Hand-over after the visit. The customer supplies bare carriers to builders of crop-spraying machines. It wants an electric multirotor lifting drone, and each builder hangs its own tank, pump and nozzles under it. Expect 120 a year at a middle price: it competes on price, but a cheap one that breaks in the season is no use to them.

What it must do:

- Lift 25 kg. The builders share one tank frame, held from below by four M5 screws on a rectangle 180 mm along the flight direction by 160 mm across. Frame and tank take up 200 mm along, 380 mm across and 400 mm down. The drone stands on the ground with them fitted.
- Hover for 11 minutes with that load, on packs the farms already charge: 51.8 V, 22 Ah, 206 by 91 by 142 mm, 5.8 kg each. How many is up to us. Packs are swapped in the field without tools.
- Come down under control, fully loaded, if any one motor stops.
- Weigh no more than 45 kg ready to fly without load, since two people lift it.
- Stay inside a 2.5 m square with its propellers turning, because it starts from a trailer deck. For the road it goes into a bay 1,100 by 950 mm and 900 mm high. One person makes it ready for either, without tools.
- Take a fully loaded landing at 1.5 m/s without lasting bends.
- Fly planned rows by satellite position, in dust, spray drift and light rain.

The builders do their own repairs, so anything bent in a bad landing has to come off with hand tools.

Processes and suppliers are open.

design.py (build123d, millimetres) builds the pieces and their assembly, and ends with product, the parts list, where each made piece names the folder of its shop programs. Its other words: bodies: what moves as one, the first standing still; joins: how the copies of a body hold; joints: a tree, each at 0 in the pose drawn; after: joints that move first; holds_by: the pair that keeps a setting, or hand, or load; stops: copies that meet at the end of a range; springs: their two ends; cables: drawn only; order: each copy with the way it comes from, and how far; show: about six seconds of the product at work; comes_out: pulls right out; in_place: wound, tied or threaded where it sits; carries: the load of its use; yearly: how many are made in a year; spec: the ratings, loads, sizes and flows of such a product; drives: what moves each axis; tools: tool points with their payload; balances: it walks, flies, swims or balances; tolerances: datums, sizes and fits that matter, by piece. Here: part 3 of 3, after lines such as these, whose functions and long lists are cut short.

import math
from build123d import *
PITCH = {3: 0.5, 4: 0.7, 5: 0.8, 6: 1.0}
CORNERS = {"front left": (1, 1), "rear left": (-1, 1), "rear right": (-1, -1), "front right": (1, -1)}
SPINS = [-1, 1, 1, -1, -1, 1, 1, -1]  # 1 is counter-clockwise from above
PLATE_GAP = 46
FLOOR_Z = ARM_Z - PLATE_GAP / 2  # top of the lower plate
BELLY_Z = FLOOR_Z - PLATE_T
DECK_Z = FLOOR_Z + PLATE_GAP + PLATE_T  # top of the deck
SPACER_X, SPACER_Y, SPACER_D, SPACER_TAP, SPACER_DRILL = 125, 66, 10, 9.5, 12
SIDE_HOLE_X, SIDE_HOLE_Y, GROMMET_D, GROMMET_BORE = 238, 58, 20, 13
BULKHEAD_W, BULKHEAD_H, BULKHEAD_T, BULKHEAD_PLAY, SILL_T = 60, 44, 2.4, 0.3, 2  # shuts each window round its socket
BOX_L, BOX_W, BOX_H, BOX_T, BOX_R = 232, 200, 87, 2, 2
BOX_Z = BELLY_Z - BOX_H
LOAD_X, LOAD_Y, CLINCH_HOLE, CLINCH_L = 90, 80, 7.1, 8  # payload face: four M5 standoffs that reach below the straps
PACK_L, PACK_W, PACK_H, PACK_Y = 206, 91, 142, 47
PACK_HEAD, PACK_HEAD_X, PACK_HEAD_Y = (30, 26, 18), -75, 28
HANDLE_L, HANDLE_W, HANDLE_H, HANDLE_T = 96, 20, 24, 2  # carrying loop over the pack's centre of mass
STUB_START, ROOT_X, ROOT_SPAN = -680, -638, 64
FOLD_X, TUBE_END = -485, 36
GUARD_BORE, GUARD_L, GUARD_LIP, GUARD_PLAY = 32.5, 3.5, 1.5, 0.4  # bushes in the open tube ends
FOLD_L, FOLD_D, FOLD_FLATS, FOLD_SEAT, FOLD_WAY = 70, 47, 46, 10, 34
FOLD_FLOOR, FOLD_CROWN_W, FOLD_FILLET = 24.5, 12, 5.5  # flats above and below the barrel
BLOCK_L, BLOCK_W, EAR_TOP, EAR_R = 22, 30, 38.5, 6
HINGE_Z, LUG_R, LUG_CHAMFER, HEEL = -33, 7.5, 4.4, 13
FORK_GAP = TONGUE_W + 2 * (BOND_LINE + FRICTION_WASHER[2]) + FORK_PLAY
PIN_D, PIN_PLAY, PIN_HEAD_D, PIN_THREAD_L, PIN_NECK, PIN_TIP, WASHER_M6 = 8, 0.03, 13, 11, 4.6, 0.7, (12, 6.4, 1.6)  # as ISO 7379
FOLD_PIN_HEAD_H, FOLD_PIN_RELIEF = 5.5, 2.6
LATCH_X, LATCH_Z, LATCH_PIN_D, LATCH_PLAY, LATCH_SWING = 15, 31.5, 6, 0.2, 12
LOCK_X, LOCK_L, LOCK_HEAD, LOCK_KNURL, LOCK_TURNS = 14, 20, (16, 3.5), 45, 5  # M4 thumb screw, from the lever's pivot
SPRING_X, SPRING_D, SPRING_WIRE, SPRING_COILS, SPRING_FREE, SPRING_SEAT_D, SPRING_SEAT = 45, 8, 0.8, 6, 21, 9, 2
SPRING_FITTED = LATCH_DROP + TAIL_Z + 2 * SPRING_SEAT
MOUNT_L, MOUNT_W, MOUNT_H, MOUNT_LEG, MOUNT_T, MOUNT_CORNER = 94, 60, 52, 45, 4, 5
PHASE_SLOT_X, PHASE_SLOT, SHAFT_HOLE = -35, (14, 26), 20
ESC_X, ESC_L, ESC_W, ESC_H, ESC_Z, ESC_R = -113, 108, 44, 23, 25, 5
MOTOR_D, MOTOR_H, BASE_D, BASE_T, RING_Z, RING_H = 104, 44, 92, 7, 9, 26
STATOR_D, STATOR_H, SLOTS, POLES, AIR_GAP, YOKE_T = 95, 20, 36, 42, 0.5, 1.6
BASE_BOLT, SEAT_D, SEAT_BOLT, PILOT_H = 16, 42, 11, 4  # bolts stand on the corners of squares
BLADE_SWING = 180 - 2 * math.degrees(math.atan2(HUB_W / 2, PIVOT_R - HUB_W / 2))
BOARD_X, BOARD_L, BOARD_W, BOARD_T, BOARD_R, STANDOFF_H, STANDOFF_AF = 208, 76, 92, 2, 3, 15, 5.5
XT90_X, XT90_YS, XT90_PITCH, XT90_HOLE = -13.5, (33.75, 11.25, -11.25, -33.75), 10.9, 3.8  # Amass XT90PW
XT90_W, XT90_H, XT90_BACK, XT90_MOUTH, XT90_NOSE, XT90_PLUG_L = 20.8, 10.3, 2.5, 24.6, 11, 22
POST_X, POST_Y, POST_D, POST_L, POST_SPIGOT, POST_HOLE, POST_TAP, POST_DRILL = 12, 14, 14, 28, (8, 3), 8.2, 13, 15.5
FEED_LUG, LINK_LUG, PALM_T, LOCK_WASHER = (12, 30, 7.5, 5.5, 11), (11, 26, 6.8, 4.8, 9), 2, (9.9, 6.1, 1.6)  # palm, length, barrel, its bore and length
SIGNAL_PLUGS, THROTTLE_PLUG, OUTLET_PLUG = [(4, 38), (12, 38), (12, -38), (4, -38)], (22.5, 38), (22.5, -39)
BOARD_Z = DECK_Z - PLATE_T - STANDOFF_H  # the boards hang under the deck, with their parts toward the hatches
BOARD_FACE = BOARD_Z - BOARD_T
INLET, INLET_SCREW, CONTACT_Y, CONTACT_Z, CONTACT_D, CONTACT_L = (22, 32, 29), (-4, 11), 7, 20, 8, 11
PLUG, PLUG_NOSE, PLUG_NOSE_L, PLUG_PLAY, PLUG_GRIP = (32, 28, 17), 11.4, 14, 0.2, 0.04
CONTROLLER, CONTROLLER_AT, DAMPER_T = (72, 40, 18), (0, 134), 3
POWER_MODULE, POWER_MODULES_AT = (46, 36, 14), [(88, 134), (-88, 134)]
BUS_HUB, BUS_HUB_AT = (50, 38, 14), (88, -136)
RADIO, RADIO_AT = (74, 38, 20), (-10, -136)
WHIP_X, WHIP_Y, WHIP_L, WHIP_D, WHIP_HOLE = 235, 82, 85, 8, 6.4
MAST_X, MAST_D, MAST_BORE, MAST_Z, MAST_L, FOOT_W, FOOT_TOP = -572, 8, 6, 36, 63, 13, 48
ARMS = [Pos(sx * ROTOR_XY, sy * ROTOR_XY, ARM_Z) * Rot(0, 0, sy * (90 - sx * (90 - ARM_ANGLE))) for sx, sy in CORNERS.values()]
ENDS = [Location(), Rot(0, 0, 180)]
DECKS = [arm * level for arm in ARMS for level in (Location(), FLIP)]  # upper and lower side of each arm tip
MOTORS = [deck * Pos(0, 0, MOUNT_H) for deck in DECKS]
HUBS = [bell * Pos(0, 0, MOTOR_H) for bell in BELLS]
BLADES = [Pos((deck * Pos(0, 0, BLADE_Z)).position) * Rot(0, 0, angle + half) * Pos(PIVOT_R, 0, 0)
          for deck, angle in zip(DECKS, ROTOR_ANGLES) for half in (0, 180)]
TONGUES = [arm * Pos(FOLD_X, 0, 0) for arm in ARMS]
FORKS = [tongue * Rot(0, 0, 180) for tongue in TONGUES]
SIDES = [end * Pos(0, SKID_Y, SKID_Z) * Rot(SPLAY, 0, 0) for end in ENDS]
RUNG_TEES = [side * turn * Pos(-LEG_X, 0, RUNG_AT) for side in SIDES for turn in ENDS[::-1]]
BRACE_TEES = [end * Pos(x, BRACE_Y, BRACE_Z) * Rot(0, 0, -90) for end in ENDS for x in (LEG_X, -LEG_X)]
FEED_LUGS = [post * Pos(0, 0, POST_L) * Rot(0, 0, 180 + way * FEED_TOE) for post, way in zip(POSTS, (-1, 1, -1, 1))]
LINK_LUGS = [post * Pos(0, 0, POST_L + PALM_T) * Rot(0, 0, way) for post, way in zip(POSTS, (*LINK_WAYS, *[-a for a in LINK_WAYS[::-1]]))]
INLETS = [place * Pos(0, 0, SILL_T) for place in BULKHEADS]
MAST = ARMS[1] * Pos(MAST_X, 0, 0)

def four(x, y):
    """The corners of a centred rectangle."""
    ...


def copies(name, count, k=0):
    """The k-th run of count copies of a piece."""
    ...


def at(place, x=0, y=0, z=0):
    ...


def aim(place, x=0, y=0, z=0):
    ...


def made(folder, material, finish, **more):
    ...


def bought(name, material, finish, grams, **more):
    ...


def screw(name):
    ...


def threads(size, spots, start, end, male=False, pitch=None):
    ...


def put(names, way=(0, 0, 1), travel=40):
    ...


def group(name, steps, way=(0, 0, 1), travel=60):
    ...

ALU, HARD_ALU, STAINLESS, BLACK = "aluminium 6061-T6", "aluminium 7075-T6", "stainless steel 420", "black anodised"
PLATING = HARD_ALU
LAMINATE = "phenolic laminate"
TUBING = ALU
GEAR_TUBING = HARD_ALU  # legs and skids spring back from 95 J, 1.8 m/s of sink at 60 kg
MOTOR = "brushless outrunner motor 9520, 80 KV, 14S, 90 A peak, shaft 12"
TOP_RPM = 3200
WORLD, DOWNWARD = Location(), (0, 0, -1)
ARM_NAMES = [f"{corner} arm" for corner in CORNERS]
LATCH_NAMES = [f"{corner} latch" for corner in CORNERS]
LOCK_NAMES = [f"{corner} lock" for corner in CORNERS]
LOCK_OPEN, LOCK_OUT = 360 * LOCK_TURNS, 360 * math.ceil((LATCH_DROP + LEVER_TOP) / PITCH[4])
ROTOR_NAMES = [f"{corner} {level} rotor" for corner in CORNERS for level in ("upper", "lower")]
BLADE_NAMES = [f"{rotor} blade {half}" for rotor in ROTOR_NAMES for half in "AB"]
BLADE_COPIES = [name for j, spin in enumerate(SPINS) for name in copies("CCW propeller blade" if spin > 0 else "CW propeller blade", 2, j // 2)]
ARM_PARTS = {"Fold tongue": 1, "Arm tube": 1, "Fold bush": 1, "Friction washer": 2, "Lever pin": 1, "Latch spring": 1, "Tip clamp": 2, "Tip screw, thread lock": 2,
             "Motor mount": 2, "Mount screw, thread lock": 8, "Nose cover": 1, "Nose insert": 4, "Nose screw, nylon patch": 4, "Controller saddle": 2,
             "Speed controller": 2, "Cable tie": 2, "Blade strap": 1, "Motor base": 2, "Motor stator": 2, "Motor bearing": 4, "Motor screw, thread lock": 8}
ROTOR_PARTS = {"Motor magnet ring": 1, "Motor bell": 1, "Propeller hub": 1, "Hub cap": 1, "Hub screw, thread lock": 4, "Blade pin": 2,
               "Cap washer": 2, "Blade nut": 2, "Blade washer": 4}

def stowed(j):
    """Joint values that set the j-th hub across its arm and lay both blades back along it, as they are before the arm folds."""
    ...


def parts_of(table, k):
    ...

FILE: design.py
def side_frame_steps(k):
    """Skid, legs and rung of one side; the left one also takes the cross braces."""
    side, n = SIDES[k], 2 * k
    up, ahead, back, out = aim(side, z=1), aim(side, x=1), aim(side, x=-1), aim(side, y=1)
    steps = [put(f"Skid-{k + 1}"), put(f"Skid tee-{n + 1}", ahead, 200), put(f"Skid tee-{n + 2}", back, 200),
             put(copies("Leg", 2, k), up), put(copies("Skid screw, thread lock", 2, k), out),
             put(f"Skid sleeve-{n + 1}", ahead, 70), put(f"Skid sleeve-{n + 2}", back, 70),
             *group(f"rung {k + 1}", [put(f"Rung-{k + 1}"), put(f"Rung tee-{n + 1}", ahead), put(f"Rung tee-{n + 2}", back),
                                      *[put(f"{piece}-{i + 1}", aim(RUNG_TEES[i], y=1)) for piece in ("Rung tee cap", "Tee screw, thread lock", "Rung pin")
                                        for i in (n, n + 1)]], up, 320),
             *[put(f"Rung screw, thread lock-{i + 1}", aim(RUNG_TEES[i], y=1)) for i in (n, n + 1)]]
    for i in range(2 if k == 0 else 0):
        steps += group(f"brace {i + 1}", [put(f"Cross brace-{i + 1}"), put(f"Brace tee-{i + 1}", (0, 1, 0)), put(f"Brace tee-{4 - i}", (0, -1, 0)),
                                         *[put(copy, aim(BRACE_TEES[j], y=1)) for j in (i, 3 - i)
                                           for copy in (f"Brace tee cap-{j + 1}", f"Tee screw, thread lock-{5 + j}")],
                                         put([f"Brace pin-{i + 1}", f"Brace pin-{4 - i}"], (1, 0, 0))], up, 300)
    return steps


def socket_steps(n, half, tube_copy):
    """A tube goes into the n-th fold half, and is clocked and clamped."""
    left, right = copies("Tube screw, thread lock", 2, n)
    return [put(f"Fold liner-{n + 1}", aim(half, x=1), FOLD_L + FOLD_SEAT), put(tube_copy, aim(half, x=1), FOLD_L), put(left, aim(half, y=1)), put(right, aim(half, y=-1)),
            put(copies("Fold screw, thread lock", 2, n), aim(half, y=1))]


def stub_steps(k):
    fork = FORKS[k]
    foot = [put("Mast foot-1", aim(fork, x=1), 130), put("Mast screw-1", aim(MAST, y=1)), put("Mast nut-1", aim(MAST, y=-1))] if k == 1 else []
    return [put(f"Fold fork-{k + 1}"), put(f"Catch pin-{k + 1}", aim(fork, y=1)), *socket_steps(k, fork, f"Arm stub-{k + 1}"), *foot,
            put(f"Loom bush-{k + 1}", aim(fork, x=1))]


def from_both_sides(name, place, k, ys):
    """Four screws, two from each side of an arm."""
    return [put([copy for copy, y in zip(copies(name, 4, k), ys) if y == side], aim(place, y=side)) for side in (1, -1)]


def arm_steps(k):
    arm, n = ARMS[k], k + 1
    steps = [put(f"Fold tongue-{n}"), put(f"Fold bush-{n}", aim(arm, y=1)),
             *[put(washer, aim(arm, y=side)) for washer, side in zip(copies("Friction washer", 2, k), (1, -1))], *socket_steps(4 + k, TONGUES[k], f"Arm tube-{n}"),
             *[put(clamp, aim(arm, x=1), 90) for clamp in copies("Tip clamp", 2, k)], put(copies("Tube screw, thread lock", 2, 8 + k), DOWNWARD),
             put(copies("Tip screw, thread lock", 2, k), aim(arm, y=1)), put(f"Loom bush-{4 + n}", aim(arm, x=1))]
    for j in (2 * k, 2 * k + 1):
        out, into = aim(DECKS[j], z=1), aim(DECKS[j], z=-1)
        motor = [f"Motor {part}-{j + 1}" for part in ("base", "stator", "magnet ring", "bell")] + copies("Motor bearing", 2, j)
        steps += [*group(f"drive {j + 1}", [put(f"Motor mount-{j + 1}"), put(motor, out), put(copies("Motor screw, thread lock", 4, j), into, 60)], out),
                  *from_both_sides("Mount screw, thread lock", DECKS[j], j, [y for _, y in four(1, 1)]),
                  put(f"Controller saddle-{j + 1}", out), put(f"Speed controller-{j + 1}", out)]
    sides = [y for y, _ in four(1, 1)]
    return [*steps, {"put": copies("Cable tie", 2, k), "in_place": "tied"}, {"put": [f"Blade strap-{k + 1}"], "in_place": "wound"},
            *group(f"nose {n}", [put(f"Nose cover-{n}"), *from_both_sides("Nose insert", arm, k, sides)], aim(arm, x=1)),
            *from_both_sides("Nose screw, nylon patch", arm, k, sides)]


def fit_arm(k):
    arm, n = ARMS[k], k + 1
    return [*group(ARM_NAMES[k], arm_steps(k), aim(arm, x=1)), put(f"Fold washer-{n}", aim(arm, y=-1)), put(f"Fold pin-{n}", aim(arm, y=-1), 50),
            put(f"Fold spring washer-{n}", aim(arm, y=1)), put(f"Fold nut-{n}", aim(arm, y=1)), put(f"Latch spring-{n}"), put(f"Latch lever-{n}"),
            put(f"Lever pin-{n}", aim(arm, y=1)), put(f"Lock screw, nylon patch-{n}")]


def fit_propeller(j):
    out, washers = aim(HUBS[j], z=1), copies("Blade washer", 4, j)
    return [*group(f"propeller {j + 1}", [put(f"Propeller hub-{j + 1}"), put(copies("Blade pin", 2, j), aim(HUBS[j], z=-1)), put(washers[:2], out),
                                          put(BLADE_COPIES[2 * j:2 * j + 2], out), put(washers[2:], out), put(f"Hub cap-{j + 1}", out),
                                          put(copies("Cap washer", 2, j), out), put(copies("Blade nut", 2, j), out)], out),
            put(copies("Hub screw, thread lock", 4, j), out)]


def stops_on(body, place, *stops):
    """Points of a cable, each with its heading, given in the coordinates of a place."""
    return [[body, at(place, *point), aim(place, *Vector(heading).normalized())] for point, heading in stops]


def bent(body, radius, *corners):
    """Points of a cable that runs straight from corner to corner, and rounds each with that radius."""
    points = [Vector(corner) for corner in corners]
    ways = [(b - a).normalized() for a, b in zip(points, points[1:])]
    stops = [(points[0], ways[0])]
    for corner, before, after in zip(points[1:], ways, ways[1:]):
        half = math.radians(before.get_angle(after)) / 2
        reach, bulge = radius * math.tan(half), radius / math.cos(half) - radius
        stops += [(corner - before * reach, before), (corner + (after - before).normalized() * bulge, before + after), (corner + after * reach, after)]
    stops.append((points[-1], ways[-1]))
    return stops_on(body, WORLD, *[stop for stop, following in zip(stops, stops[1:]) if (following[0] - stop[0]).length > 1], stops[-1])


def cable(d, colour, *runs):
    return {"d": d, "finish": f"{colour} rubber", "through": [stop for run in runs for stop in run]}


OUT, IN, RISE, FALL, LEFT = (1, 0, 0), (-1, 0, 0), (0, 0, 1), (0, 0, -1), (0, 1, 0)
ESC_END, TURN_R, LOOM_Z = ESC_X + ESC_L / 2, 14, 9
# The four supply wires of an arm lie in a square with like poles across from each other, so that their fields cancel at the compass
QUAD, QUAD_SIGNAL, SLEEVING_D = 2.5, 5.6, 15
LAY_R, LAY_PITCH, LAY_TURNS = 9.5, 96, 4  # in a braided sleeve they lie in a loose helix, which gives 60 mm when the arm folds
POLES = ((-1, "red"), (1, "black"))  # side and colour


def in_loom(k, y, z):
    """From the k-th arm's tip inward, through the fold, to the inner half of its stub; y and z are the place in the loom."""
    stops, last = [], 4 * LAY_TURNS
    for i in range(last + 1):
        r, turn = LAY_R * (0 < i < last), math.pi / 2 * i
        x = -LAY_PITCH / 4 * (i + (i > 0) + (i == last))
        stops.append(((x, y + r * math.cos(turn), z + r * math.sin(turn)), (-LAY_PITCH / math.tau, -r * math.sin(turn), r * math.cos(turn))))
    return stops_on(ARM_NAMES[k], ARMS[k], *stops) + stops_on("frame", ARMS[k], ((FOLD_X - FOLD_L, y, z), IN), ((ROOT_X, y, z), IN))


def through_arm(j, start, lane, place, radius, *onward):
    """From a speed controller round the tube's end into the loom, and from the stub's inner end on to those corners."""
    k, top = j // 2, LOOM_Z + 2 * TURN_R
    y, z = (-v if j % 2 else v for v in place)
    return (stops_on(ARM_NAMES[k], DECKS[j], ((ESC_END, *start), OUT), ((0, lane, top), OUT), ((TUBE_END + 2, lane, top), OUT),
                     ((TUBE_END + 2 + TURN_R, lane, LOOM_Z + TURN_R), FALL), ((TUBE_END + 2, lane, LOOM_Z), IN))
            + in_loom(k, y, z) + bent("frame", radius, at(ARMS[k], STUB_START + GUARD_L, y, z), at(ARMS[k], STUB_START - 9, y, z), *onward))


def controller_cables(j):
    """Supply pair, throttle lead and three phase leads of the j-th speed controller."""
    sx, sy = list(CORNERS.values())[j // 2]
    end, side, lower = ENDS[sx < 0], sx * sy, j % 2
    plug_x, plug_z = BOARD_X + XT90_X - XT90_MOUTH - XT90_PLUG_L, BOARD_FACE - XT90_H / 2
    found = []
    for pole, colour in POLES:
        y, (aside, drop) = side * XT90_YS[lower] + pole * XT90_PITCH / 2, (31 - 6 * pole * side, 15 - 5 * pole * side) if lower else (33 + 3 * pole * side, 8 * pole * side)
        found.append(cable(4.5, colour, through_arm(j, (14 * pole, LOOM_Z + 2 * TURN_R), 6 * pole, (QUAD * pole, QUAD), TURN_R, at(
            end, plug_x - TURN_R, y + side * aside, plug_z - drop), at(end, plug_x - TURN_R, y, plug_z), at(end, plug_x, y, plug_z))))
    x, y = SIGNAL_PLUGS[1 - lower]
    low = FLOOR_Z + (4 if lower else 10)
    found.append(cable(2.5, "white", through_arm(j, (0, 33), 0, (0, QUAD_SIGNAL), 8, at(end, BOARD_X - 16, side * (y + 10), low + (0 if lower else 14)),
                                                 at(end, BOARD_X + x, side * y, low), at(end, BOARD_X + x, side * y, BOARD_FACE))))
    for y in (-5, 0, 5):
        found.append(cable(4.5, "black", stops_on(ARM_NAMES[j // 2], DECKS[j], ((ESC_END, y, MOUNT_H - TURN_R), OUT), ((PHASE_SLOT_X - TURN_R, y, MOUNT_H - TURN_R), OUT),
                                                  ((PHASE_SLOT_X, y, MOUNT_H), RISE))))
    return found


def lug_mouth(lug, beyond=0):
    return (lug[1] - lug[0] / 2 + beyond, 0, lug[2] / 2)


def battery_cables(e):
    """Pack to plug, in an S that leaves room to pull it; and socket to power post."""
    found, z = [], DECK_Z + SILL_T + CONTACT_Z
    for lug, (pole, colour) in zip(FEED_LUGS[2 * e:], POLES):
        y, lane, x = pole * CONTACT_Y, PACK_Y + PACK_HEAD_Y + pole * CONTACT_Y, HANDLE_L / 2 + 20 + 5 * pole
        found += [cable(8, colour, bent("frame", 25, at(ENDS[e], PACK_HEAD_X + PACK_HEAD[0] / 2, lane, z), at(ENDS[e], x, lane, z), at(ENDS[e], x + 4, y, z),
                                        at(INLETS[e], -INLET[0] / 2 - PLUG[0], y, CONTACT_Z))),
                  cable(8, colour, stops_on("frame", INLETS[e], ((INLET[0] / 2, y, BOARD_Z + POST_L + FEED_LUG[2] / 2 - DECK_Z - SILL_T), OUT)),
                        stops_on("frame", lug, (lug_mouth(FEED_LUG), IN)))]
    return found


def link_cable(k, colour):
    """From a front post, along the right of the deck, to the rear post of the same pole."""
    halves = []
    for lug, sx in ((LINK_LUGS[k], 1), (LINK_LUGS[2 + k], -1)):
        x, y, z = at(lug, *lug_mouth(LINK_LUG, 13))
        past_other_post = [(x, -38, z)] if y > -POST_Y else []
        halves.append([at(lug, *lug_mouth(LINK_LUG)), (x, y, z), *past_other_post, (sx * 175, -109, z - 7 * k)])
    return cable(6.5, colour, bent("frame", 20, *halves[0], *halves[1][::-1]))


def port(spot, size, end, row=0, lift=0, beyond=0):
    """A socket in the end of a module on the deck."""
    return (spot[0] + end * (size[0] / 2 + beyond), spot[1] + 10 * row, DECK_Z + lift + size[2] / 2)


def down_to_board(sx, beside, high, low, plug, lane):
    """Down through the left grommet at that end, and under the board to a plug; one on the far side is reached by a lane clear of the capacitors."""
    x, y, z = sx * (SIDE_HOLE_X + beside[0]), SIDE_HOLE_Y + beside[1], FLOOR_Z + low
    plug_x, plug_y = sx * (BOARD_X + plug[0]), -sx * plug[1]
    across = [(sx * (BOARD_X + lane), 45, z), (sx * (BOARD_X + lane), -20, z)] if plug_y < 0 else []
    return [(x, y, DECK_Z + high), (x, y, z), *across, (plug_x, plug_y, z), (plug_x, plug_y, BOARD_FACE)]


def deck_cables():
    lane, rim, z, high = 109, 254, DECK_Z + 9, DECK_Z + 17
    runs = []
    for sx, module_at in zip((1, -1), POWER_MODULES_AT):
        runs += [(4, "grey", [port(CONTROLLER_AT, CONTROLLER, sx, -1, DAMPER_T), port(CONTROLLER_AT, CONTROLLER, sx, -1, DAMPER_T, 8), (sx * 58, lane, z), (sx * 195, lane, z),
                              *down_to_board(sx, (1.5, 4), 11, 3, THROTTLE_PLUG, 17)]),
                 *[(2.5, colour, [port(module_at, POWER_MODULE, sx, row / 7 - 0.5), port(module_at, POWER_MODULE, sx, row / 7 - 0.5, 0, 95 + row),
                                  *down_to_board(sx, (2.8 + 0.8 * row, 1.3 * row - 1.8), 17, 9 - 1.3 * row, (OUTLET_PLUG[0] + 2 * row, OUTLET_PLUG[1]), 17 + 1.3 * row)])
                   for row, colour in POLES],
                 (4, "grey", [port(module_at, POWER_MODULE, -sx), port(module_at, POWER_MODULE, -sx, beyond=5), port(CONTROLLER_AT, CONTROLLER, sx, 0, DAMPER_T, 5),
                              port(CONTROLLER_AT, CONTROLLER, sx, 0, DAMPER_T)])]
    runs += [
        (4, "grey", [port(CONTROLLER_AT, CONTROLLER, 1, 1, DAMPER_T), port(CONTROLLER_AT, CONTROLLER, 1, 1, DAMPER_T, 6), (60, 144, high), (200, 144, high), (rim, 80, z),
                     (rim, -80, z), port(BUS_HUB_AT, BUS_HUB, 1, 1, beyond=87), port(BUS_HUB_AT, BUS_HUB, 1, 1)]),
        (4, "grey", [port(BUS_HUB_AT, BUS_HUB, -1, 1), port(BUS_HUB_AT, BUS_HUB, -1, 1, beyond=8), port(RADIO_AT, RADIO, 1, 1, beyond=8), port(RADIO_AT, RADIO, 1, 1)]),
        *[(2.5, colour, [port(POWER_MODULES_AT[1], POWER_MODULE, -1, row / 7 + 0.5), port(POWER_MODULES_AT[1], POWER_MODULE, -1, row / 7 + 0.5, beyond=100 + row),
                         (-rim - 1.5 * row, 85 + row, z), (-rim - 1.5 * row, -80 - row, z), port(RADIO_AT, RADIO, -1, -row / 7, beyond=153 + row), port(RADIO_AT, RADIO, -1, -row / 7)])
          for row, colour in POLES]]
    for row, side, way in ((0, -1, []), (-1, 1, [(rim, -85, DECK_Z + 14), (rim, 25, DECK_Z + 14)])):
        start, hole = port(RADIO_AT, RADIO, 1, row), (SIDE_HOLE_X - 2 - 2 * side, side * SIDE_HOLE_Y)
        runs.append((2.5, "black", [start, port(RADIO_AT, RADIO, 1, row, beyond=8), (56, start[1], high), (195, start[1], high), *way, (*hole, DECK_Z + 14), (*hole, DECK_Z - 14),
                                    (WHIP_X, side * WHIP_Y, FLOOR_Z + 20), (WHIP_X, side * WHIP_Y, BELLY_Z + 10)]))
    satellite = cable(3, "black", stops_on("frame", MAST, ((0, 0, MAST_Z + MAST_L), FALL), ((0, 0, MAST_Z + 1), FALL), ((-9, 0, 28.5), IN), ((-24, 0, 28.5), IN)),
                      stops_on("frame", WORLD, ((-195, 120, z + 9), OUT), ((-130, 112, z + 8), OUT), ((-66, 114, z + 10), OUT), ((-52, 132, z + 6), LEFT),
                               (port(CONTROLLER_AT, CONTROLLER, -1, 1, DAMPER_T), OUT)))
    return [*[cable(d, colour, bent("frame", 3 * d, *corners)) for d, colour, corners in runs], satellite]


product = {
    "name": "Coaxial X8 multirotor lifting drone",
    "yearly": 120,
    "pieces": {
        "Lower plate": made("lower_plate", PLATING, BLACK),
        "Deck": made("deck", PLATING, BLACK),
        "Hatch cover": made("hatch_cover", "aluminium 5052-H32", BLACK),
        "Side wall": made("side_wall", LAMINATE, "#35363a plastic"),
        "End wall": made("end_wall", LAMINATE, "#35363a plastic"),
        "Frame spacer": made("frame_spacer", ALU, BLACK, threads=threads(4, [(0, 0)], 0, SPACER_TAP) + threads(4, [(0, 0)], PLATE_GAP, PLATE_GAP - SPACER_TAP)),
        "Root clamp": made("root_clamp", HARD_ALU, BLACK),
        "Canopy": made("canopy", "ASA", "#e8221c plastic"),
        "Window bulkhead": made("window_bulkhead", "PA12", "black plastic"),
        "Bay guide": made("bay_guide", "PA12", "black plastic"),
        "Battery box": made("battery_box", "aluminium 5052-H32", BLACK),
        "Battery pad": made("battery_pad", "foam", "black foam"),
        "Pack liner": made("pack_liner", LAMINATE, "#35363a plastic"),
        "Damping pad": made("damping_pad", "foam", "grey foam"),
        "Distribution board": made("distribution_board", "FR4", "green plastic"),
        "Power post": made("power_post", "brass C360", "tin", threads=threads(6, [(0, 0)], POST_L, POST_L - POST_TAP)),
        "Mast foot": made("mast_foot", "PA12", "black plastic"),
        "Mast": made("mast", TUBING, BLACK),
        "Leg socket": made("leg_socket", ALU, BLACK),
        "Leg": made("leg", GEAR_TUBING, BLACK),
        "Skid": made("skid", GEAR_TUBING, BLACK),
        "Rung": made("rung", TUBING, BLACK),
        "Cross brace": made("cross_brace", TUBING, BLACK),
        "Skid tee": made("skid_tee", ALU, BLACK),
        "Rung tee": made("rung_tee", ALU, BLACK),
        "Brace tee": made("brace_tee", ALU, BLACK),
        "Rung tee cap": made("rung_tee_cap", ALU, BLACK),
        "Brace tee cap": made("brace_tee_cap", ALU, BLACK),
        "Skid sleeve": made("skid_sleeve", "rubber EPDM", "black rubber"),
        "Arm stub": made("arm_stub", TUBING, BLACK),
        "Arm tube": made("arm_tube", TUBING, BLACK),
        "Loom bush": made("loom_bush", "PA12", "black plastic"),
        "Fold liner": made("fold_liner", "PA12", "black plastic"),
        "Fold fork": made("fold_fork", HARD_ALU, BLACK),
        "Fold tongue": made("fold_tongue", HARD_ALU, BLACK),
        "Latch lever": made("latch_lever", STAINLESS, "blackened steel"),
        "Latch spring": made("latch_spring", "stainless steel 304", "stainless steel"),
        "Tip clamp": made("tip_clamp", ALU, BLACK),
        "Motor mount": made("motor_mount", ALU, BLACK),
        "Nose cover": made("nose_cover", "ASA", "black plastic"),
        "Controller saddle": made("controller_saddle", "PA6-GF30", "black plastic"),
        "Propeller hub": made("propeller_hub", HARD_ALU, BLACK),
        "Hub cap": made("hub_cap", HARD_ALU, BLACK),
        "Blade pin": made("blade_pin", STAINLESS, "stainless steel"),
        "Motor base": bought(MOTOR, "aluminium 7075", BLACK, 110, threads=threads(5, four(BASE_BOLT, BASE_BOLT), 0, BASE_T)),
        "Motor stator": bought(MOTOR, "copper on silicon steel", "copper", 560),
        "Motor bearing": bought(MOTOR, "bearing steel", "steel", 21),
        "Motor magnet ring": bought(MOTOR, "steel and neodymium magnets", "aluminium", 190),
        "Motor bell": bought(MOTOR, "aluminium and steel", BLACK, 120, threads=threads(4, four(SEAT_BOLT, SEAT_BOLT), MOTOR_H, RING_Z + RING_H + 0.5)),
        "CCW propeller blade": bought("folding propeller blade 41 x 13.5 inch, CCW", "carbon-filled nylon", "#4a4c54 plastic", 165),
        "CW propeller blade": bought("folding propeller blade 41 x 13.5 inch, CW", "carbon-filled nylon", "#4a4c54 plastic", 165),
        "Speed controller": bought("brushless speed controller (ESC), sensorless FOC, 14S, 80 A, 120 A peak, potted", "aluminium", BLACK, 220),
        "Battery pack": bought("lithium polymer battery 14S 51.8 V 22 Ah 15C, with protection, thermistor and carrying loop", "lithium polymer cells", "#26272b plastic", 5800),

        "Battery strap": bought("hook-and-loop battery strap 25 x 800", "nylon webbing", "black fabric", 20, flexible=True),
        "Blade strap": bought("double-sided hook-and-loop strap 20 x 1000", "nylon webbing", "black fabric", 11, flexible=True),
        "Battery socket": bought("keyed anti-spark battery socket, shrouded 8 mm pins, 150 A, 300 A peak", "PA66 and brass", "#8a8378 plastic", 32,
                                 threads=threads(3, [(INLET_SCREW[0], y * INLET_SCREW[1]) for y in (1, -1)], 0, 7)),
        "Battery plug": bought("keyed anti-spark battery plug, recessed 8 mm contacts, 150 A, 300 A peak", "PA66 and brass", "#8a8378 plastic", 36),
        "XT90 socket": bought("XT90PW-M board socket, 45 A, 90 A peak", "PA66 and brass", "yellow plastic", 9),
        "XT90 plug": bought("XT90H-F cable plug, 45 A, 90 A peak", "PA66 and brass", "yellow plastic", 9),
        "Feed lug": bought("bare ring terminal 16 mm2, M6", "copper, tinned", "tin", 4.9),
        "Link lug": bought("bare ring terminal 10 mm2, M6", "copper, tinned", "tin", 3.6),
        "Terminal washer": bought("spring lock washer M6, DIN 7980, square section, 6.1 x 9.9 x 1.6", "stainless spring steel 301", "stainless steel", 0.6),
        "Flight controller": bought("flight controller with IMU and barometer, 8 motor outputs, two supply inputs, 5 V 3 W", "aluminium", "dark grey paint", 85),
        "Power module": bought("power module, 6S to 14S in, 5 V 3 A and 12 V 3 A out", "aluminium", BLACK, 40),
        "Bus hub": bought("CAN bus hub, 6 ports, 5 V", "ABS", "black plastic", 35),
        "Radio unit": bought("2.4 GHz radio link with fan, 12 V 6 W, external antennas", "aluminium", BLACK, 75),
        "Whip antenna": bought("2.4 GHz whip antenna with M6 x 0.75 bulkhead stud", "TPU and brass", "black plastic", 9,
                               threads=threads(6, [(0, 0)], 0, 10, male=True, pitch=0.75)),
        "Satellite antenna": bought("GNSS receiver and compass puck, 5 V", "ASA", "white plastic", 28),
        **{name: bought("rubber grommet for a 20 mm hole, 20 x 13, 3 mm panel", "rubber EPDM", "black rubber", 2.5, flexible=True)
           for name in ("Main grommet", "Side grommet")},
        "Cable tie": bought("cable tie 4.8 x 370, black UV-stabilised nylon, 220 N", "pa66", "black plastic", 2.5),
        "Fold bush": bought("wrapped composite bush 8 x 10 x 12", "mild steel strip with sintered bronze and PTFE lining", "tin-plated steel", 2.5),
        "Fold pin": bought("shoulder screw 8 x 30, M6, ISO 7379, 12.9, zinc flake", "alloy steel 12.9", "zinc steel", 19,
                           threads=threads(6, [(0, 0)], -BLOCK_W - FOLD_PIN_RELIEF, -BLOCK_W - PIN_THREAD_L, male=True)),
        **{name: bought("slotted spring pin ISO 8752 6 x 30, heavy duty, stainless", "stainless spring steel 301", "stainless steel", 3.9)
           for name in ("Catch pin", "Lever pin")},
        **{name: bought("slotted spring pin ISO 8752 4 x 24, heavy duty, stainless", "stainless spring steel 301", "stainless steel", 1.4)
           for name in ("Brace pin", "Rung pin")},
        "Friction washer": bought("friction washer 8.2 x 15 x 0.5, phenolic laminate", "phenolic laminate", "brown plastic", 0.1),
        "Fold spring washer": bought("conical spring washer DIN 6796 M6, 6.4 x 14 x 1.5, 2 high unloaded, zinc flake", "spring steel", "zinc steel", 1.4),
        "Lock screw, nylon patch": bought("knurled thumb screw DIN 653 M4 x 20, low, head 16 x 3.5, 5.8, black zinc", "carbon steel 5.8", "blackened steel", 7.2,
                                          threads=threads(4, [(0, 0)], 0, -LOCK_L, male=True)),
        "Blade washer": bought("ptfe washer M8, 8.4 x 24 x 1", "PTFE", "white plastic", 0.9),
        "Canopy washer": bought("rubber washer 4 x 12 x 1, grips its screw", "rubber EPDM", "black rubber", 0.1),
        "Board standoff": bought("hexagon standoff M3 x 15, female-female, 5.5 across flats, brass", "brass", "brass", 2.64,
                                 threads=threads(3, [(0, 0)], 0, STANDOFF_H / 2) + threads(3, [(0, 0)], STANDOFF_H, STANDOFF_H / 2)),
        "Payload nut": {"bought": "STANDOFF M5x8"},
        "Nose insert": {"bought": "INSERT M3x4"},
        **{name: screw(size) for size, names in {
            "ISO4762 M3x8": ["Board screw, thread lock", "Standoff screw, thread lock"], "ISO4762 M3x10": ["Socket screw, thread lock"],
            "ISO4762 M4x16": ["Fold screw, thread lock"], "ISO4762 M4x20": ["Tip screw, thread lock", "Tee screw, thread lock"],
            "ISO4762 M4x25": ["Skid screw, thread lock", "Rung screw, thread lock", "Brace screw, thread lock", "Mast screw"],
            "ISO4762 M4x30": ["Hub screw, thread lock"], "ISO4762 M4x35": ["Leg bolt"], "ISO4762 M5x10": ["Motor screw, thread lock"], "ISO4762 M5x60": ["Root bolt"],
            "ISO7380 M3x5": ["Hatch screw, nylon patch"], "ISO7380 M3x8": ["Nose screw, nylon patch"],
            "ISO7380 M4x5": ["Tube screw, thread lock"], "ISO7380 M4x8": ["Root screw, thread lock"], "ISO7380 M6x16": ["Terminal screw"],
            "ISO7380 M4x10": ["Lower frame screw, thread lock", "Upper frame screw, thread lock", "Mount screw, thread lock"],
            "ISO7380 M4x12": ["Canopy screw, nylon patch", "Box screw, thread lock"],
            "ISO10511 M4": ["Leg nut", "Mast nut"], "ISO7040 M5": ["Root nut"], "ISO7040 M6": ["Blade nut", "Fold nut"],
            "ISO4035 M6x0.75": ["Antenna nut, thread lock"], "ISO7089 M6": ["Cap washer"], "ISO7089 M8": ["Fold washer"]}.items() for name in names},
    },
    "bodies": {
        "frame": ["Lower plate-1"],
        **{name: parts_of(ARM_PARTS, k) + parts_of({"Fold screw, thread lock": 2, "Tube screw, thread lock": 2, "Fold liner": 1, "Loom bush": 1}, 4 + k)
           + copies("Tube screw, thread lock", 2, 8 + k) for k, name in enumerate(ARM_NAMES)},
        **{name: [f"Latch lever-{k + 1}"] for k, name in enumerate(LATCH_NAMES)},
        **{name: [f"Lock screw, nylon patch-{k + 1}"] for k, name in enumerate(LOCK_NAMES)},
        **{name: parts_of(ROTOR_PARTS, j) for j, name in enumerate(ROTOR_NAMES)},
        **{name: [copy] for name, copy in zip(BLADE_NAMES, BLADE_COPIES)},
    },
    "joins": [
        *[[f"Root clamp-{i + 1}", f"Arm stub-{i % 4 + 1}", "clamp"] for i in range(8)],
        *[[f"Nose insert-{i + 1}", f"Nose cover-{i // 4 + 1}", "press"] for i in range(16)],  # knurled, and melted in with a hot tip
        *[join for n in (1, 2, 3, 4) for join in (
            [f"Fold fork-{n}", f"Arm stub-{n}", "clamp"], [f"Fold tongue-{n}", f"Arm tube-{n}", "clamp"], [f"Fold bush-{n}", f"Fold tongue-{n}", "press"],
            [f"Catch pin-{n}", f"Fold fork-{n}", "press"], [f"Lever pin-{n}", f"Fold tongue-{n}", "press"], [f"Payload nut-{n}", "Battery box-1", "press"],
            [f"Skid tee-{n}", f"Skid-{(n + 1) // 2}", "clamp"], [f"Skid tee-{n}", f"Leg-{n}", "clamp"], [f"Rung tee-{n}", f"Leg-{n}", "clamp"],
            [f"Rung tee cap-{n}", f"Leg-{n}", "clamp"], [f"Brace tee cap-{n}", f"Leg-{n}", "clamp"],
            [f"Rung pin-{n}", f"Rung tee-{n}", "press"], [f"Rung pin-{n}", f"Rung-{(n + 1) // 2}", "press"], [f"Brace tee-{n}", f"Leg-{n}", "clamp"],
            [f"Brace pin-{n}", f"Cross brace-{1 if n in (1, 4) else 2}", "press"], [f"Skid sleeve-{n}", f"Skid-{(n + 1) // 2}", "press"],
            [f"Side grommet-{n}", "Deck-1", "snap"], [f"Loom bush-{n}", f"Arm stub-{n}", "glue"], [f"Loom bush-{4 + n}", f"Arm tube-{n}", "glue"],
            [f"Fold liner-{n}", f"Fold fork-{n}", "glue"], [f"Fold liner-{4 + n}", f"Fold tongue-{n}", "glue"], [f"Blade strap-{n}", f"Arm tube-{n}", "tie"],
            [f"Brace pin-{n}", f"Brace tee-{n}", "press"], [f"Main grommet-{n}", "Deck-1", "snap"], [f"Power post-{n}", f"Distribution board-{(n + 1) // 2}", "solder"])],
        *[join for n in range(1, 9) for join in (
            [f"Tip clamp-{n}", f"Arm tube-{(n + 1) // 2}", "clamp"], *[[tie, f"Speed controller-{n}", "tie"] for tie in copies("Cable tie", 2, (n - 1) // 2)],
            [f"Controller saddle-{n}", f"Arm tube-{(n + 1) // 2}", "glue"],  # double-sided tape
            [f"Speed controller-{n}", f"Controller saddle-{n}", "glue"],  # double-sided tape
            [f"Friction washer-{n}", f"Fold tongue-{(n + 1) // 2}", "glue"], [f"XT90 socket-{n}", f"Distribution board-{(n + 3) // 4}", "solder"],
            [f"XT90 plug-{n}", f"XT90 socket-{n}", "press"])],  # sprung contacts, pulled by hand
        *[join for n in (1, 2) for join in (
            [f"Battery strap-{n}", f"Battery pack-{n}", "tie"],  # closed by its hook-and-loop lap
            [f"Battery plug-{n}", f"Battery socket-{n}", "press"])],  # sprung contacts, pulled by hand
        ["Battery pad-1", "Battery box-1", "glue"], ["Pack liner-1", "Battery pad-1", "glue"],
        ["Flight controller-1", "Damping pad-1", "glue"],  # double-sided tape
        *[[unit, "Deck-1", "glue"] for unit in ("Damping pad-1", "Power module-1", "Power module-2", "Bus hub-1", "Radio unit-1")],  # double-sided tape
        ["Mast foot-1", "Arm stub-2", "clamp"], ["Mast-1", "Mast foot-1", "glue"], ["Satellite antenna-1", "Mast-1", "glue"],
    ],
    "joints": [
        # The latch holds a spread arm. The fold's nut and conical washer squeeze the fork on the friction washers with 4 kN: their 12 N m take up the 19 J
        # of an arm that is let fall, and keep a folded one from swinging
        *[{"name": f"{corner} fold", "type": "hinge", "on": "frame", "moves": ARM_NAMES[k], "at": at(TONGUES[k], z=HINGE_Z), "axis": aim(ARMS[k], y=1),
           "range": [0, 90], "after": {**stowed(2 * k), **stowed(2 * k + 1), LOCK_NAMES[k]: LOCK_OPEN, LATCH_NAMES[k]: LATCH_SWING},
           "holds_by": [f"Latch lever-{k + 1}", f"Catch pin-{k + 1}"]} for k, corner in enumerate(CORNERS)],
        *[{"name": name, "type": "hinge", "on": ARM_NAMES[k], "moves": name, "at": at(TONGUES[k], LATCH_X, 0, LATCH_Z), "axis": aim(ARMS[k], y=1),
           "range": [0, LATCH_SWING], "after": {LOCK_NAMES[k]: LOCK_OPEN}} for k, name in enumerate(LATCH_NAMES)],
        *[{"name": name, "type": "screw", "on": LATCH_NAMES[k], "moves": name, "at": at(TONGUES[k], LATCH_X + LOCK_X, 0, LATCH_Z), "axis": [0, 0, 1],
           "pitch": PITCH[4], "range": [0, LOCK_OUT], "comes_out": True} for k, name in enumerate(LOCK_NAMES)],
        *[{"name": name, "type": "hinge", "on": ARM_NAMES[j // 2], "moves": name, "at": at(MOTORS[j]), "axis": [0, 0, 1]} for j, name in enumerate(ROTOR_NAMES)],
        *[{"name": name, "type": "hinge", "on": ROTOR_NAMES[i // 2], "moves": name, "at": at(BLADES[i]), "axis": [0, 0, 1],
           "range": [-round(BLADE_SWING, 1), round(BLADE_SWING, 1)], "holds_by": [f"Blade washer-{4 * (i // 2) + i % 2 + 1}", BLADE_COPIES[i]]}
          for i, name in enumerate(BLADE_NAMES)],
    ],
    "stops": [
        *[{"joint": f"{corner} fold", "at": angle, "between": [f"Fold tongue-{k + 1}", f"Fold fork-{k + 1}"]} for k, corner in enumerate(CORNERS) for angle in (0, 90)],
        *[{"joint": name, "at": angle, "between": [f"Latch lever-{k + 1}", f"{other}-{k + 1}"]} for k, name in enumerate(LATCH_NAMES)
          for angle, other in ((0, "Catch pin"), (LATCH_SWING, "Fold tongue"))],
        *[{"joint": name, "at": 0, "between": [f"Lock screw, nylon patch-{k + 1}", f"Fold tongue-{k + 1}"]} for k, name in enumerate(LOCK_NAMES)],
        *[{"joint": name, "at": way * round(BLADE_SWING, 1), "between": [BLADE_COPIES[i], f"Propeller hub-{i // 2 + 1}"]} for i, name in enumerate(BLADE_NAMES) for way in (-1, 1)],
    ],
    "springs": [{"copy": f"Latch spring-{k + 1}", "from": [ARM_NAMES[k], at(TONGUES[k], SPRING_X, 0, FOLD_FLOOR - SPRING_SEAT)],
                 "to": [name, at(TONGUES[k], SPRING_X, 0, FOLD_FLOOR - SPRING_SEAT + SPRING_FITTED)]} for k, name in enumerate(LATCH_NAMES)],
    "drives": [{"joint": name, "by": [f"Motor stator-{j + 1}", f"Motor magnet ring-{j + 1}"], "rated": 6, "peak": 10, "speed": TOP_RPM * 6}
               for j, name in enumerate(ROTOR_NAMES)],
    "tools": [{"on": "Battery box-1", "at": [0, 0, BOX_Z + BOX_T - CLINCH_L], "payload_kg": 25}],
    "carries": [{"on": copies("Payload nut", 4), "newtons": 245}],
    "balances": True,
    "tolerances": {"Fold fork": {"general": "ISO 2768-mK", "features": [{"at": [LUG_R, side * FORK_GAP / 2, HINGE_Z], "place": 0.02} for side in (1, -1)]}},
    # Main rail: two 14S packs, 51.8 V (58.8 full), 190 A in loaded hover and 540 A at full thrust in all. Each pack feeds the posts of one distribution
    #   board through its anti-spark plug and 6 AWG leads; 8 AWG links put the boards in parallel. Pulling both plugs isolates the machine.
    # Motors: each has its own 80 A sensorless speed controller and three phase leads, and is fed by 12 AWG from an XT90 outlet, red to its plus mark:
    #   24 A in hover, 45 A at rated torque and top speed, 76 A at peak torque.
    # Throttle: flight controller, one 6-core cable to each board (four outputs, pack voltage, ground), then one lead to each speed controller.
    # 5 V 3 A and 12 V 3 A: two power modules, each on the fused, latching outlet of its own board. Either feeds the flight controller alone, and through it
    #   the satellite antenna and the bus hub; the rear one's 12 V feeds the radio and its fan. Two coaxial leads reach the whips.
    # Stop: the machine has no button. The radio's stop command, or loss of the throttle signal, shuts all speed controllers down.
    # A cable of several cores is drawn as one, and the small plugs of signal and phase leads are left out
    "cables": [*[c for j in range(8) for c in controller_cables(j)], *[cable(SLEEVING_D, "black", in_loom(k, 0, 0)) for k in range(4)],
               *battery_cables(0), *battery_cables(1), *[link_cable(k, colour) for k, (_, colour) in enumerate(POLES)], *deck_cables()],
    # The looms are drawn in as the arms go on, and have no step; the heavy leads get their lugs on the bench
    "order": [
        put("Lower plate-1"), put(copies("Whip antenna", 2), DOWNWARD), put(copies("Antenna nut, thread lock", 2)),
        put(copies("Leg socket", 4)), put(copies("Lower frame screw, thread lock", 8), DOWNWARD), put(copies("Frame spacer", 8)),
        *group("box", [put("Battery box-1"), put(copies("Payload nut", 4), travel=100), put("Battery pad-1", travel=100),
                       put("Pack liner-1", travel=100)], DOWNWARD),
        put(copies("Box screw, thread lock", 8), DOWNWARD, 100),
        *group("left frame", side_frame_steps(0), aim(SIDES[0], z=-1)), *group("right frame", side_frame_steps(1), aim(SIDES[1], z=-1), 300),
        *[step for i, way in enumerate((1, -1, -1, 1)) for step in (
            put(f"Leg bolt-{i + 1}", (-way, 0, 0)), put(f"Leg nut-{i + 1}", (way, 0, 0), 15), put(f"Brace screw, thread lock-{i + 1}", aim(BRACE_TEES[i], y=1)))],
        put(copies("Root clamp", 4)), put(copies("Root clamp", 4, 1)), put(copies("Bay guide", 2) + copies("Side wall", 2) + copies("End wall", 2), travel=60),
        *group("deck", [put("Deck-1"), put(copies("Main grommet", 4) + copies("Side grommet", 4)), put(copies("Window bulkhead", 2)),
                        *[put(f"Battery socket-{e + 1}", aim(end, x=-1)) for e, end in enumerate(ENDS)], put(copies("Socket screw, thread lock", 4), DOWNWARD),
                        put(copies("Board standoff", 8), DOWNWARD), put(copies("Standoff screw, thread lock", 8))]),
        put(copies("Root bolt", 16), travel=70), *[step for k, corner in enumerate(CORNERS) for step in group(f"{corner} stub", stub_steps(k), aim(ARMS[k], x=1), 110)],
        put(copies("Root screw, thread lock", 4), DOWNWARD), put(copies("Root nut", 16), DOWNWARD), put(copies("Upper frame screw, thread lock", 12)),
        *[step for k in range(4) for step in fit_arm(k)],
        *[step for e in (0, 1) for step in group(f"board {e + 1}", [put(f"Distribution board-{e + 1}"), put(copies("XT90 socket", 4, e), DOWNWARD),
                                                                    put(copies("Power post", 2, e))], DOWNWARD, 80)],
        put(copies("Board screw, thread lock", 8), DOWNWARD), *[put(copies(name, 4)) for name in ("Feed lug", "Link lug", "Terminal washer", "Terminal screw")],
        *[{"put": copies("XT90 plug", 4, e), "path": [aim(end, x=-12), [0, 0, -12], aim(end, x=18), [0, 0, -40]]} for e, end in enumerate(ENDS)],
        *[{"put": [f"Hatch cover-{e + 1}"], "path": [[0, 0, -100], aim(end, x=200)]} for e, end in enumerate(ENDS)],
        put(copies("Hatch screw, nylon patch", 8), DOWNWARD),
        put(["Damping pad-1", *copies("Power module", 2), "Bus hub-1", "Radio unit-1"]), put("Flight controller-1"),
        put("Mast-1"), put("Satellite antenna-1"), {"put": ["Canopy-1"], "path": [[0, 0, 38], [0, -18, 0], [0, 0, 80]]},
        put(copies("Canopy washer", 4), travel=70), put(copies("Canopy screw, nylon patch", 4), travel=70),
        put(copies("Battery pack", 2), travel=220), {"put": copies("Battery strap", 2), "in_place": "tied"},
        *[{"put": [f"Battery plug-{e + 1}"], "path": [aim(end, x=-PLUG_NOSE_L - 1), [0, 0, 80]]} for e, end in enumerate(ENDS)],
        *[step for j in range(8) for step in fit_propeller(j)],
    ],
    "show": [
        {"move": {name: 1440 * SPINS[j] + stowed(j)[name] for j, name in enumerate(ROTOR_NAMES)}, "seconds": 3.3, "steady": True},
        {"move": {**{name: stowed(i // 2)[name] for i, name in enumerate(BLADE_NAMES)}, **{name: LOCK_OPEN for name in LOCK_NAMES}}, "seconds": 1},
        {"move": {name: LATCH_SWING for name in LATCH_NAMES}, "seconds": 0.2},
        {"move": {f"{corner} fold": 90 for corner in CORNERS}, "seconds": 1.5},
        {"move": {name: 0 for name in LATCH_NAMES}, "seconds": 0.2},
    ],
    "spec": {
        "grams": 35000,
        "volts": 51.8, "watts": 10000, "run_hours": 0.18, "use": "vehicle, outdoor", "rpm": TOP_RPM,  # power and time in hover at 60 kg
        "loads": [{"on": f"Motor mount-{2 * k + 1}", "newtons": 375, "way": [0, 0, 1], "at": at(MOTORS[2 * k])} for k in range(4)],  # full thrust of each pair
    },
}
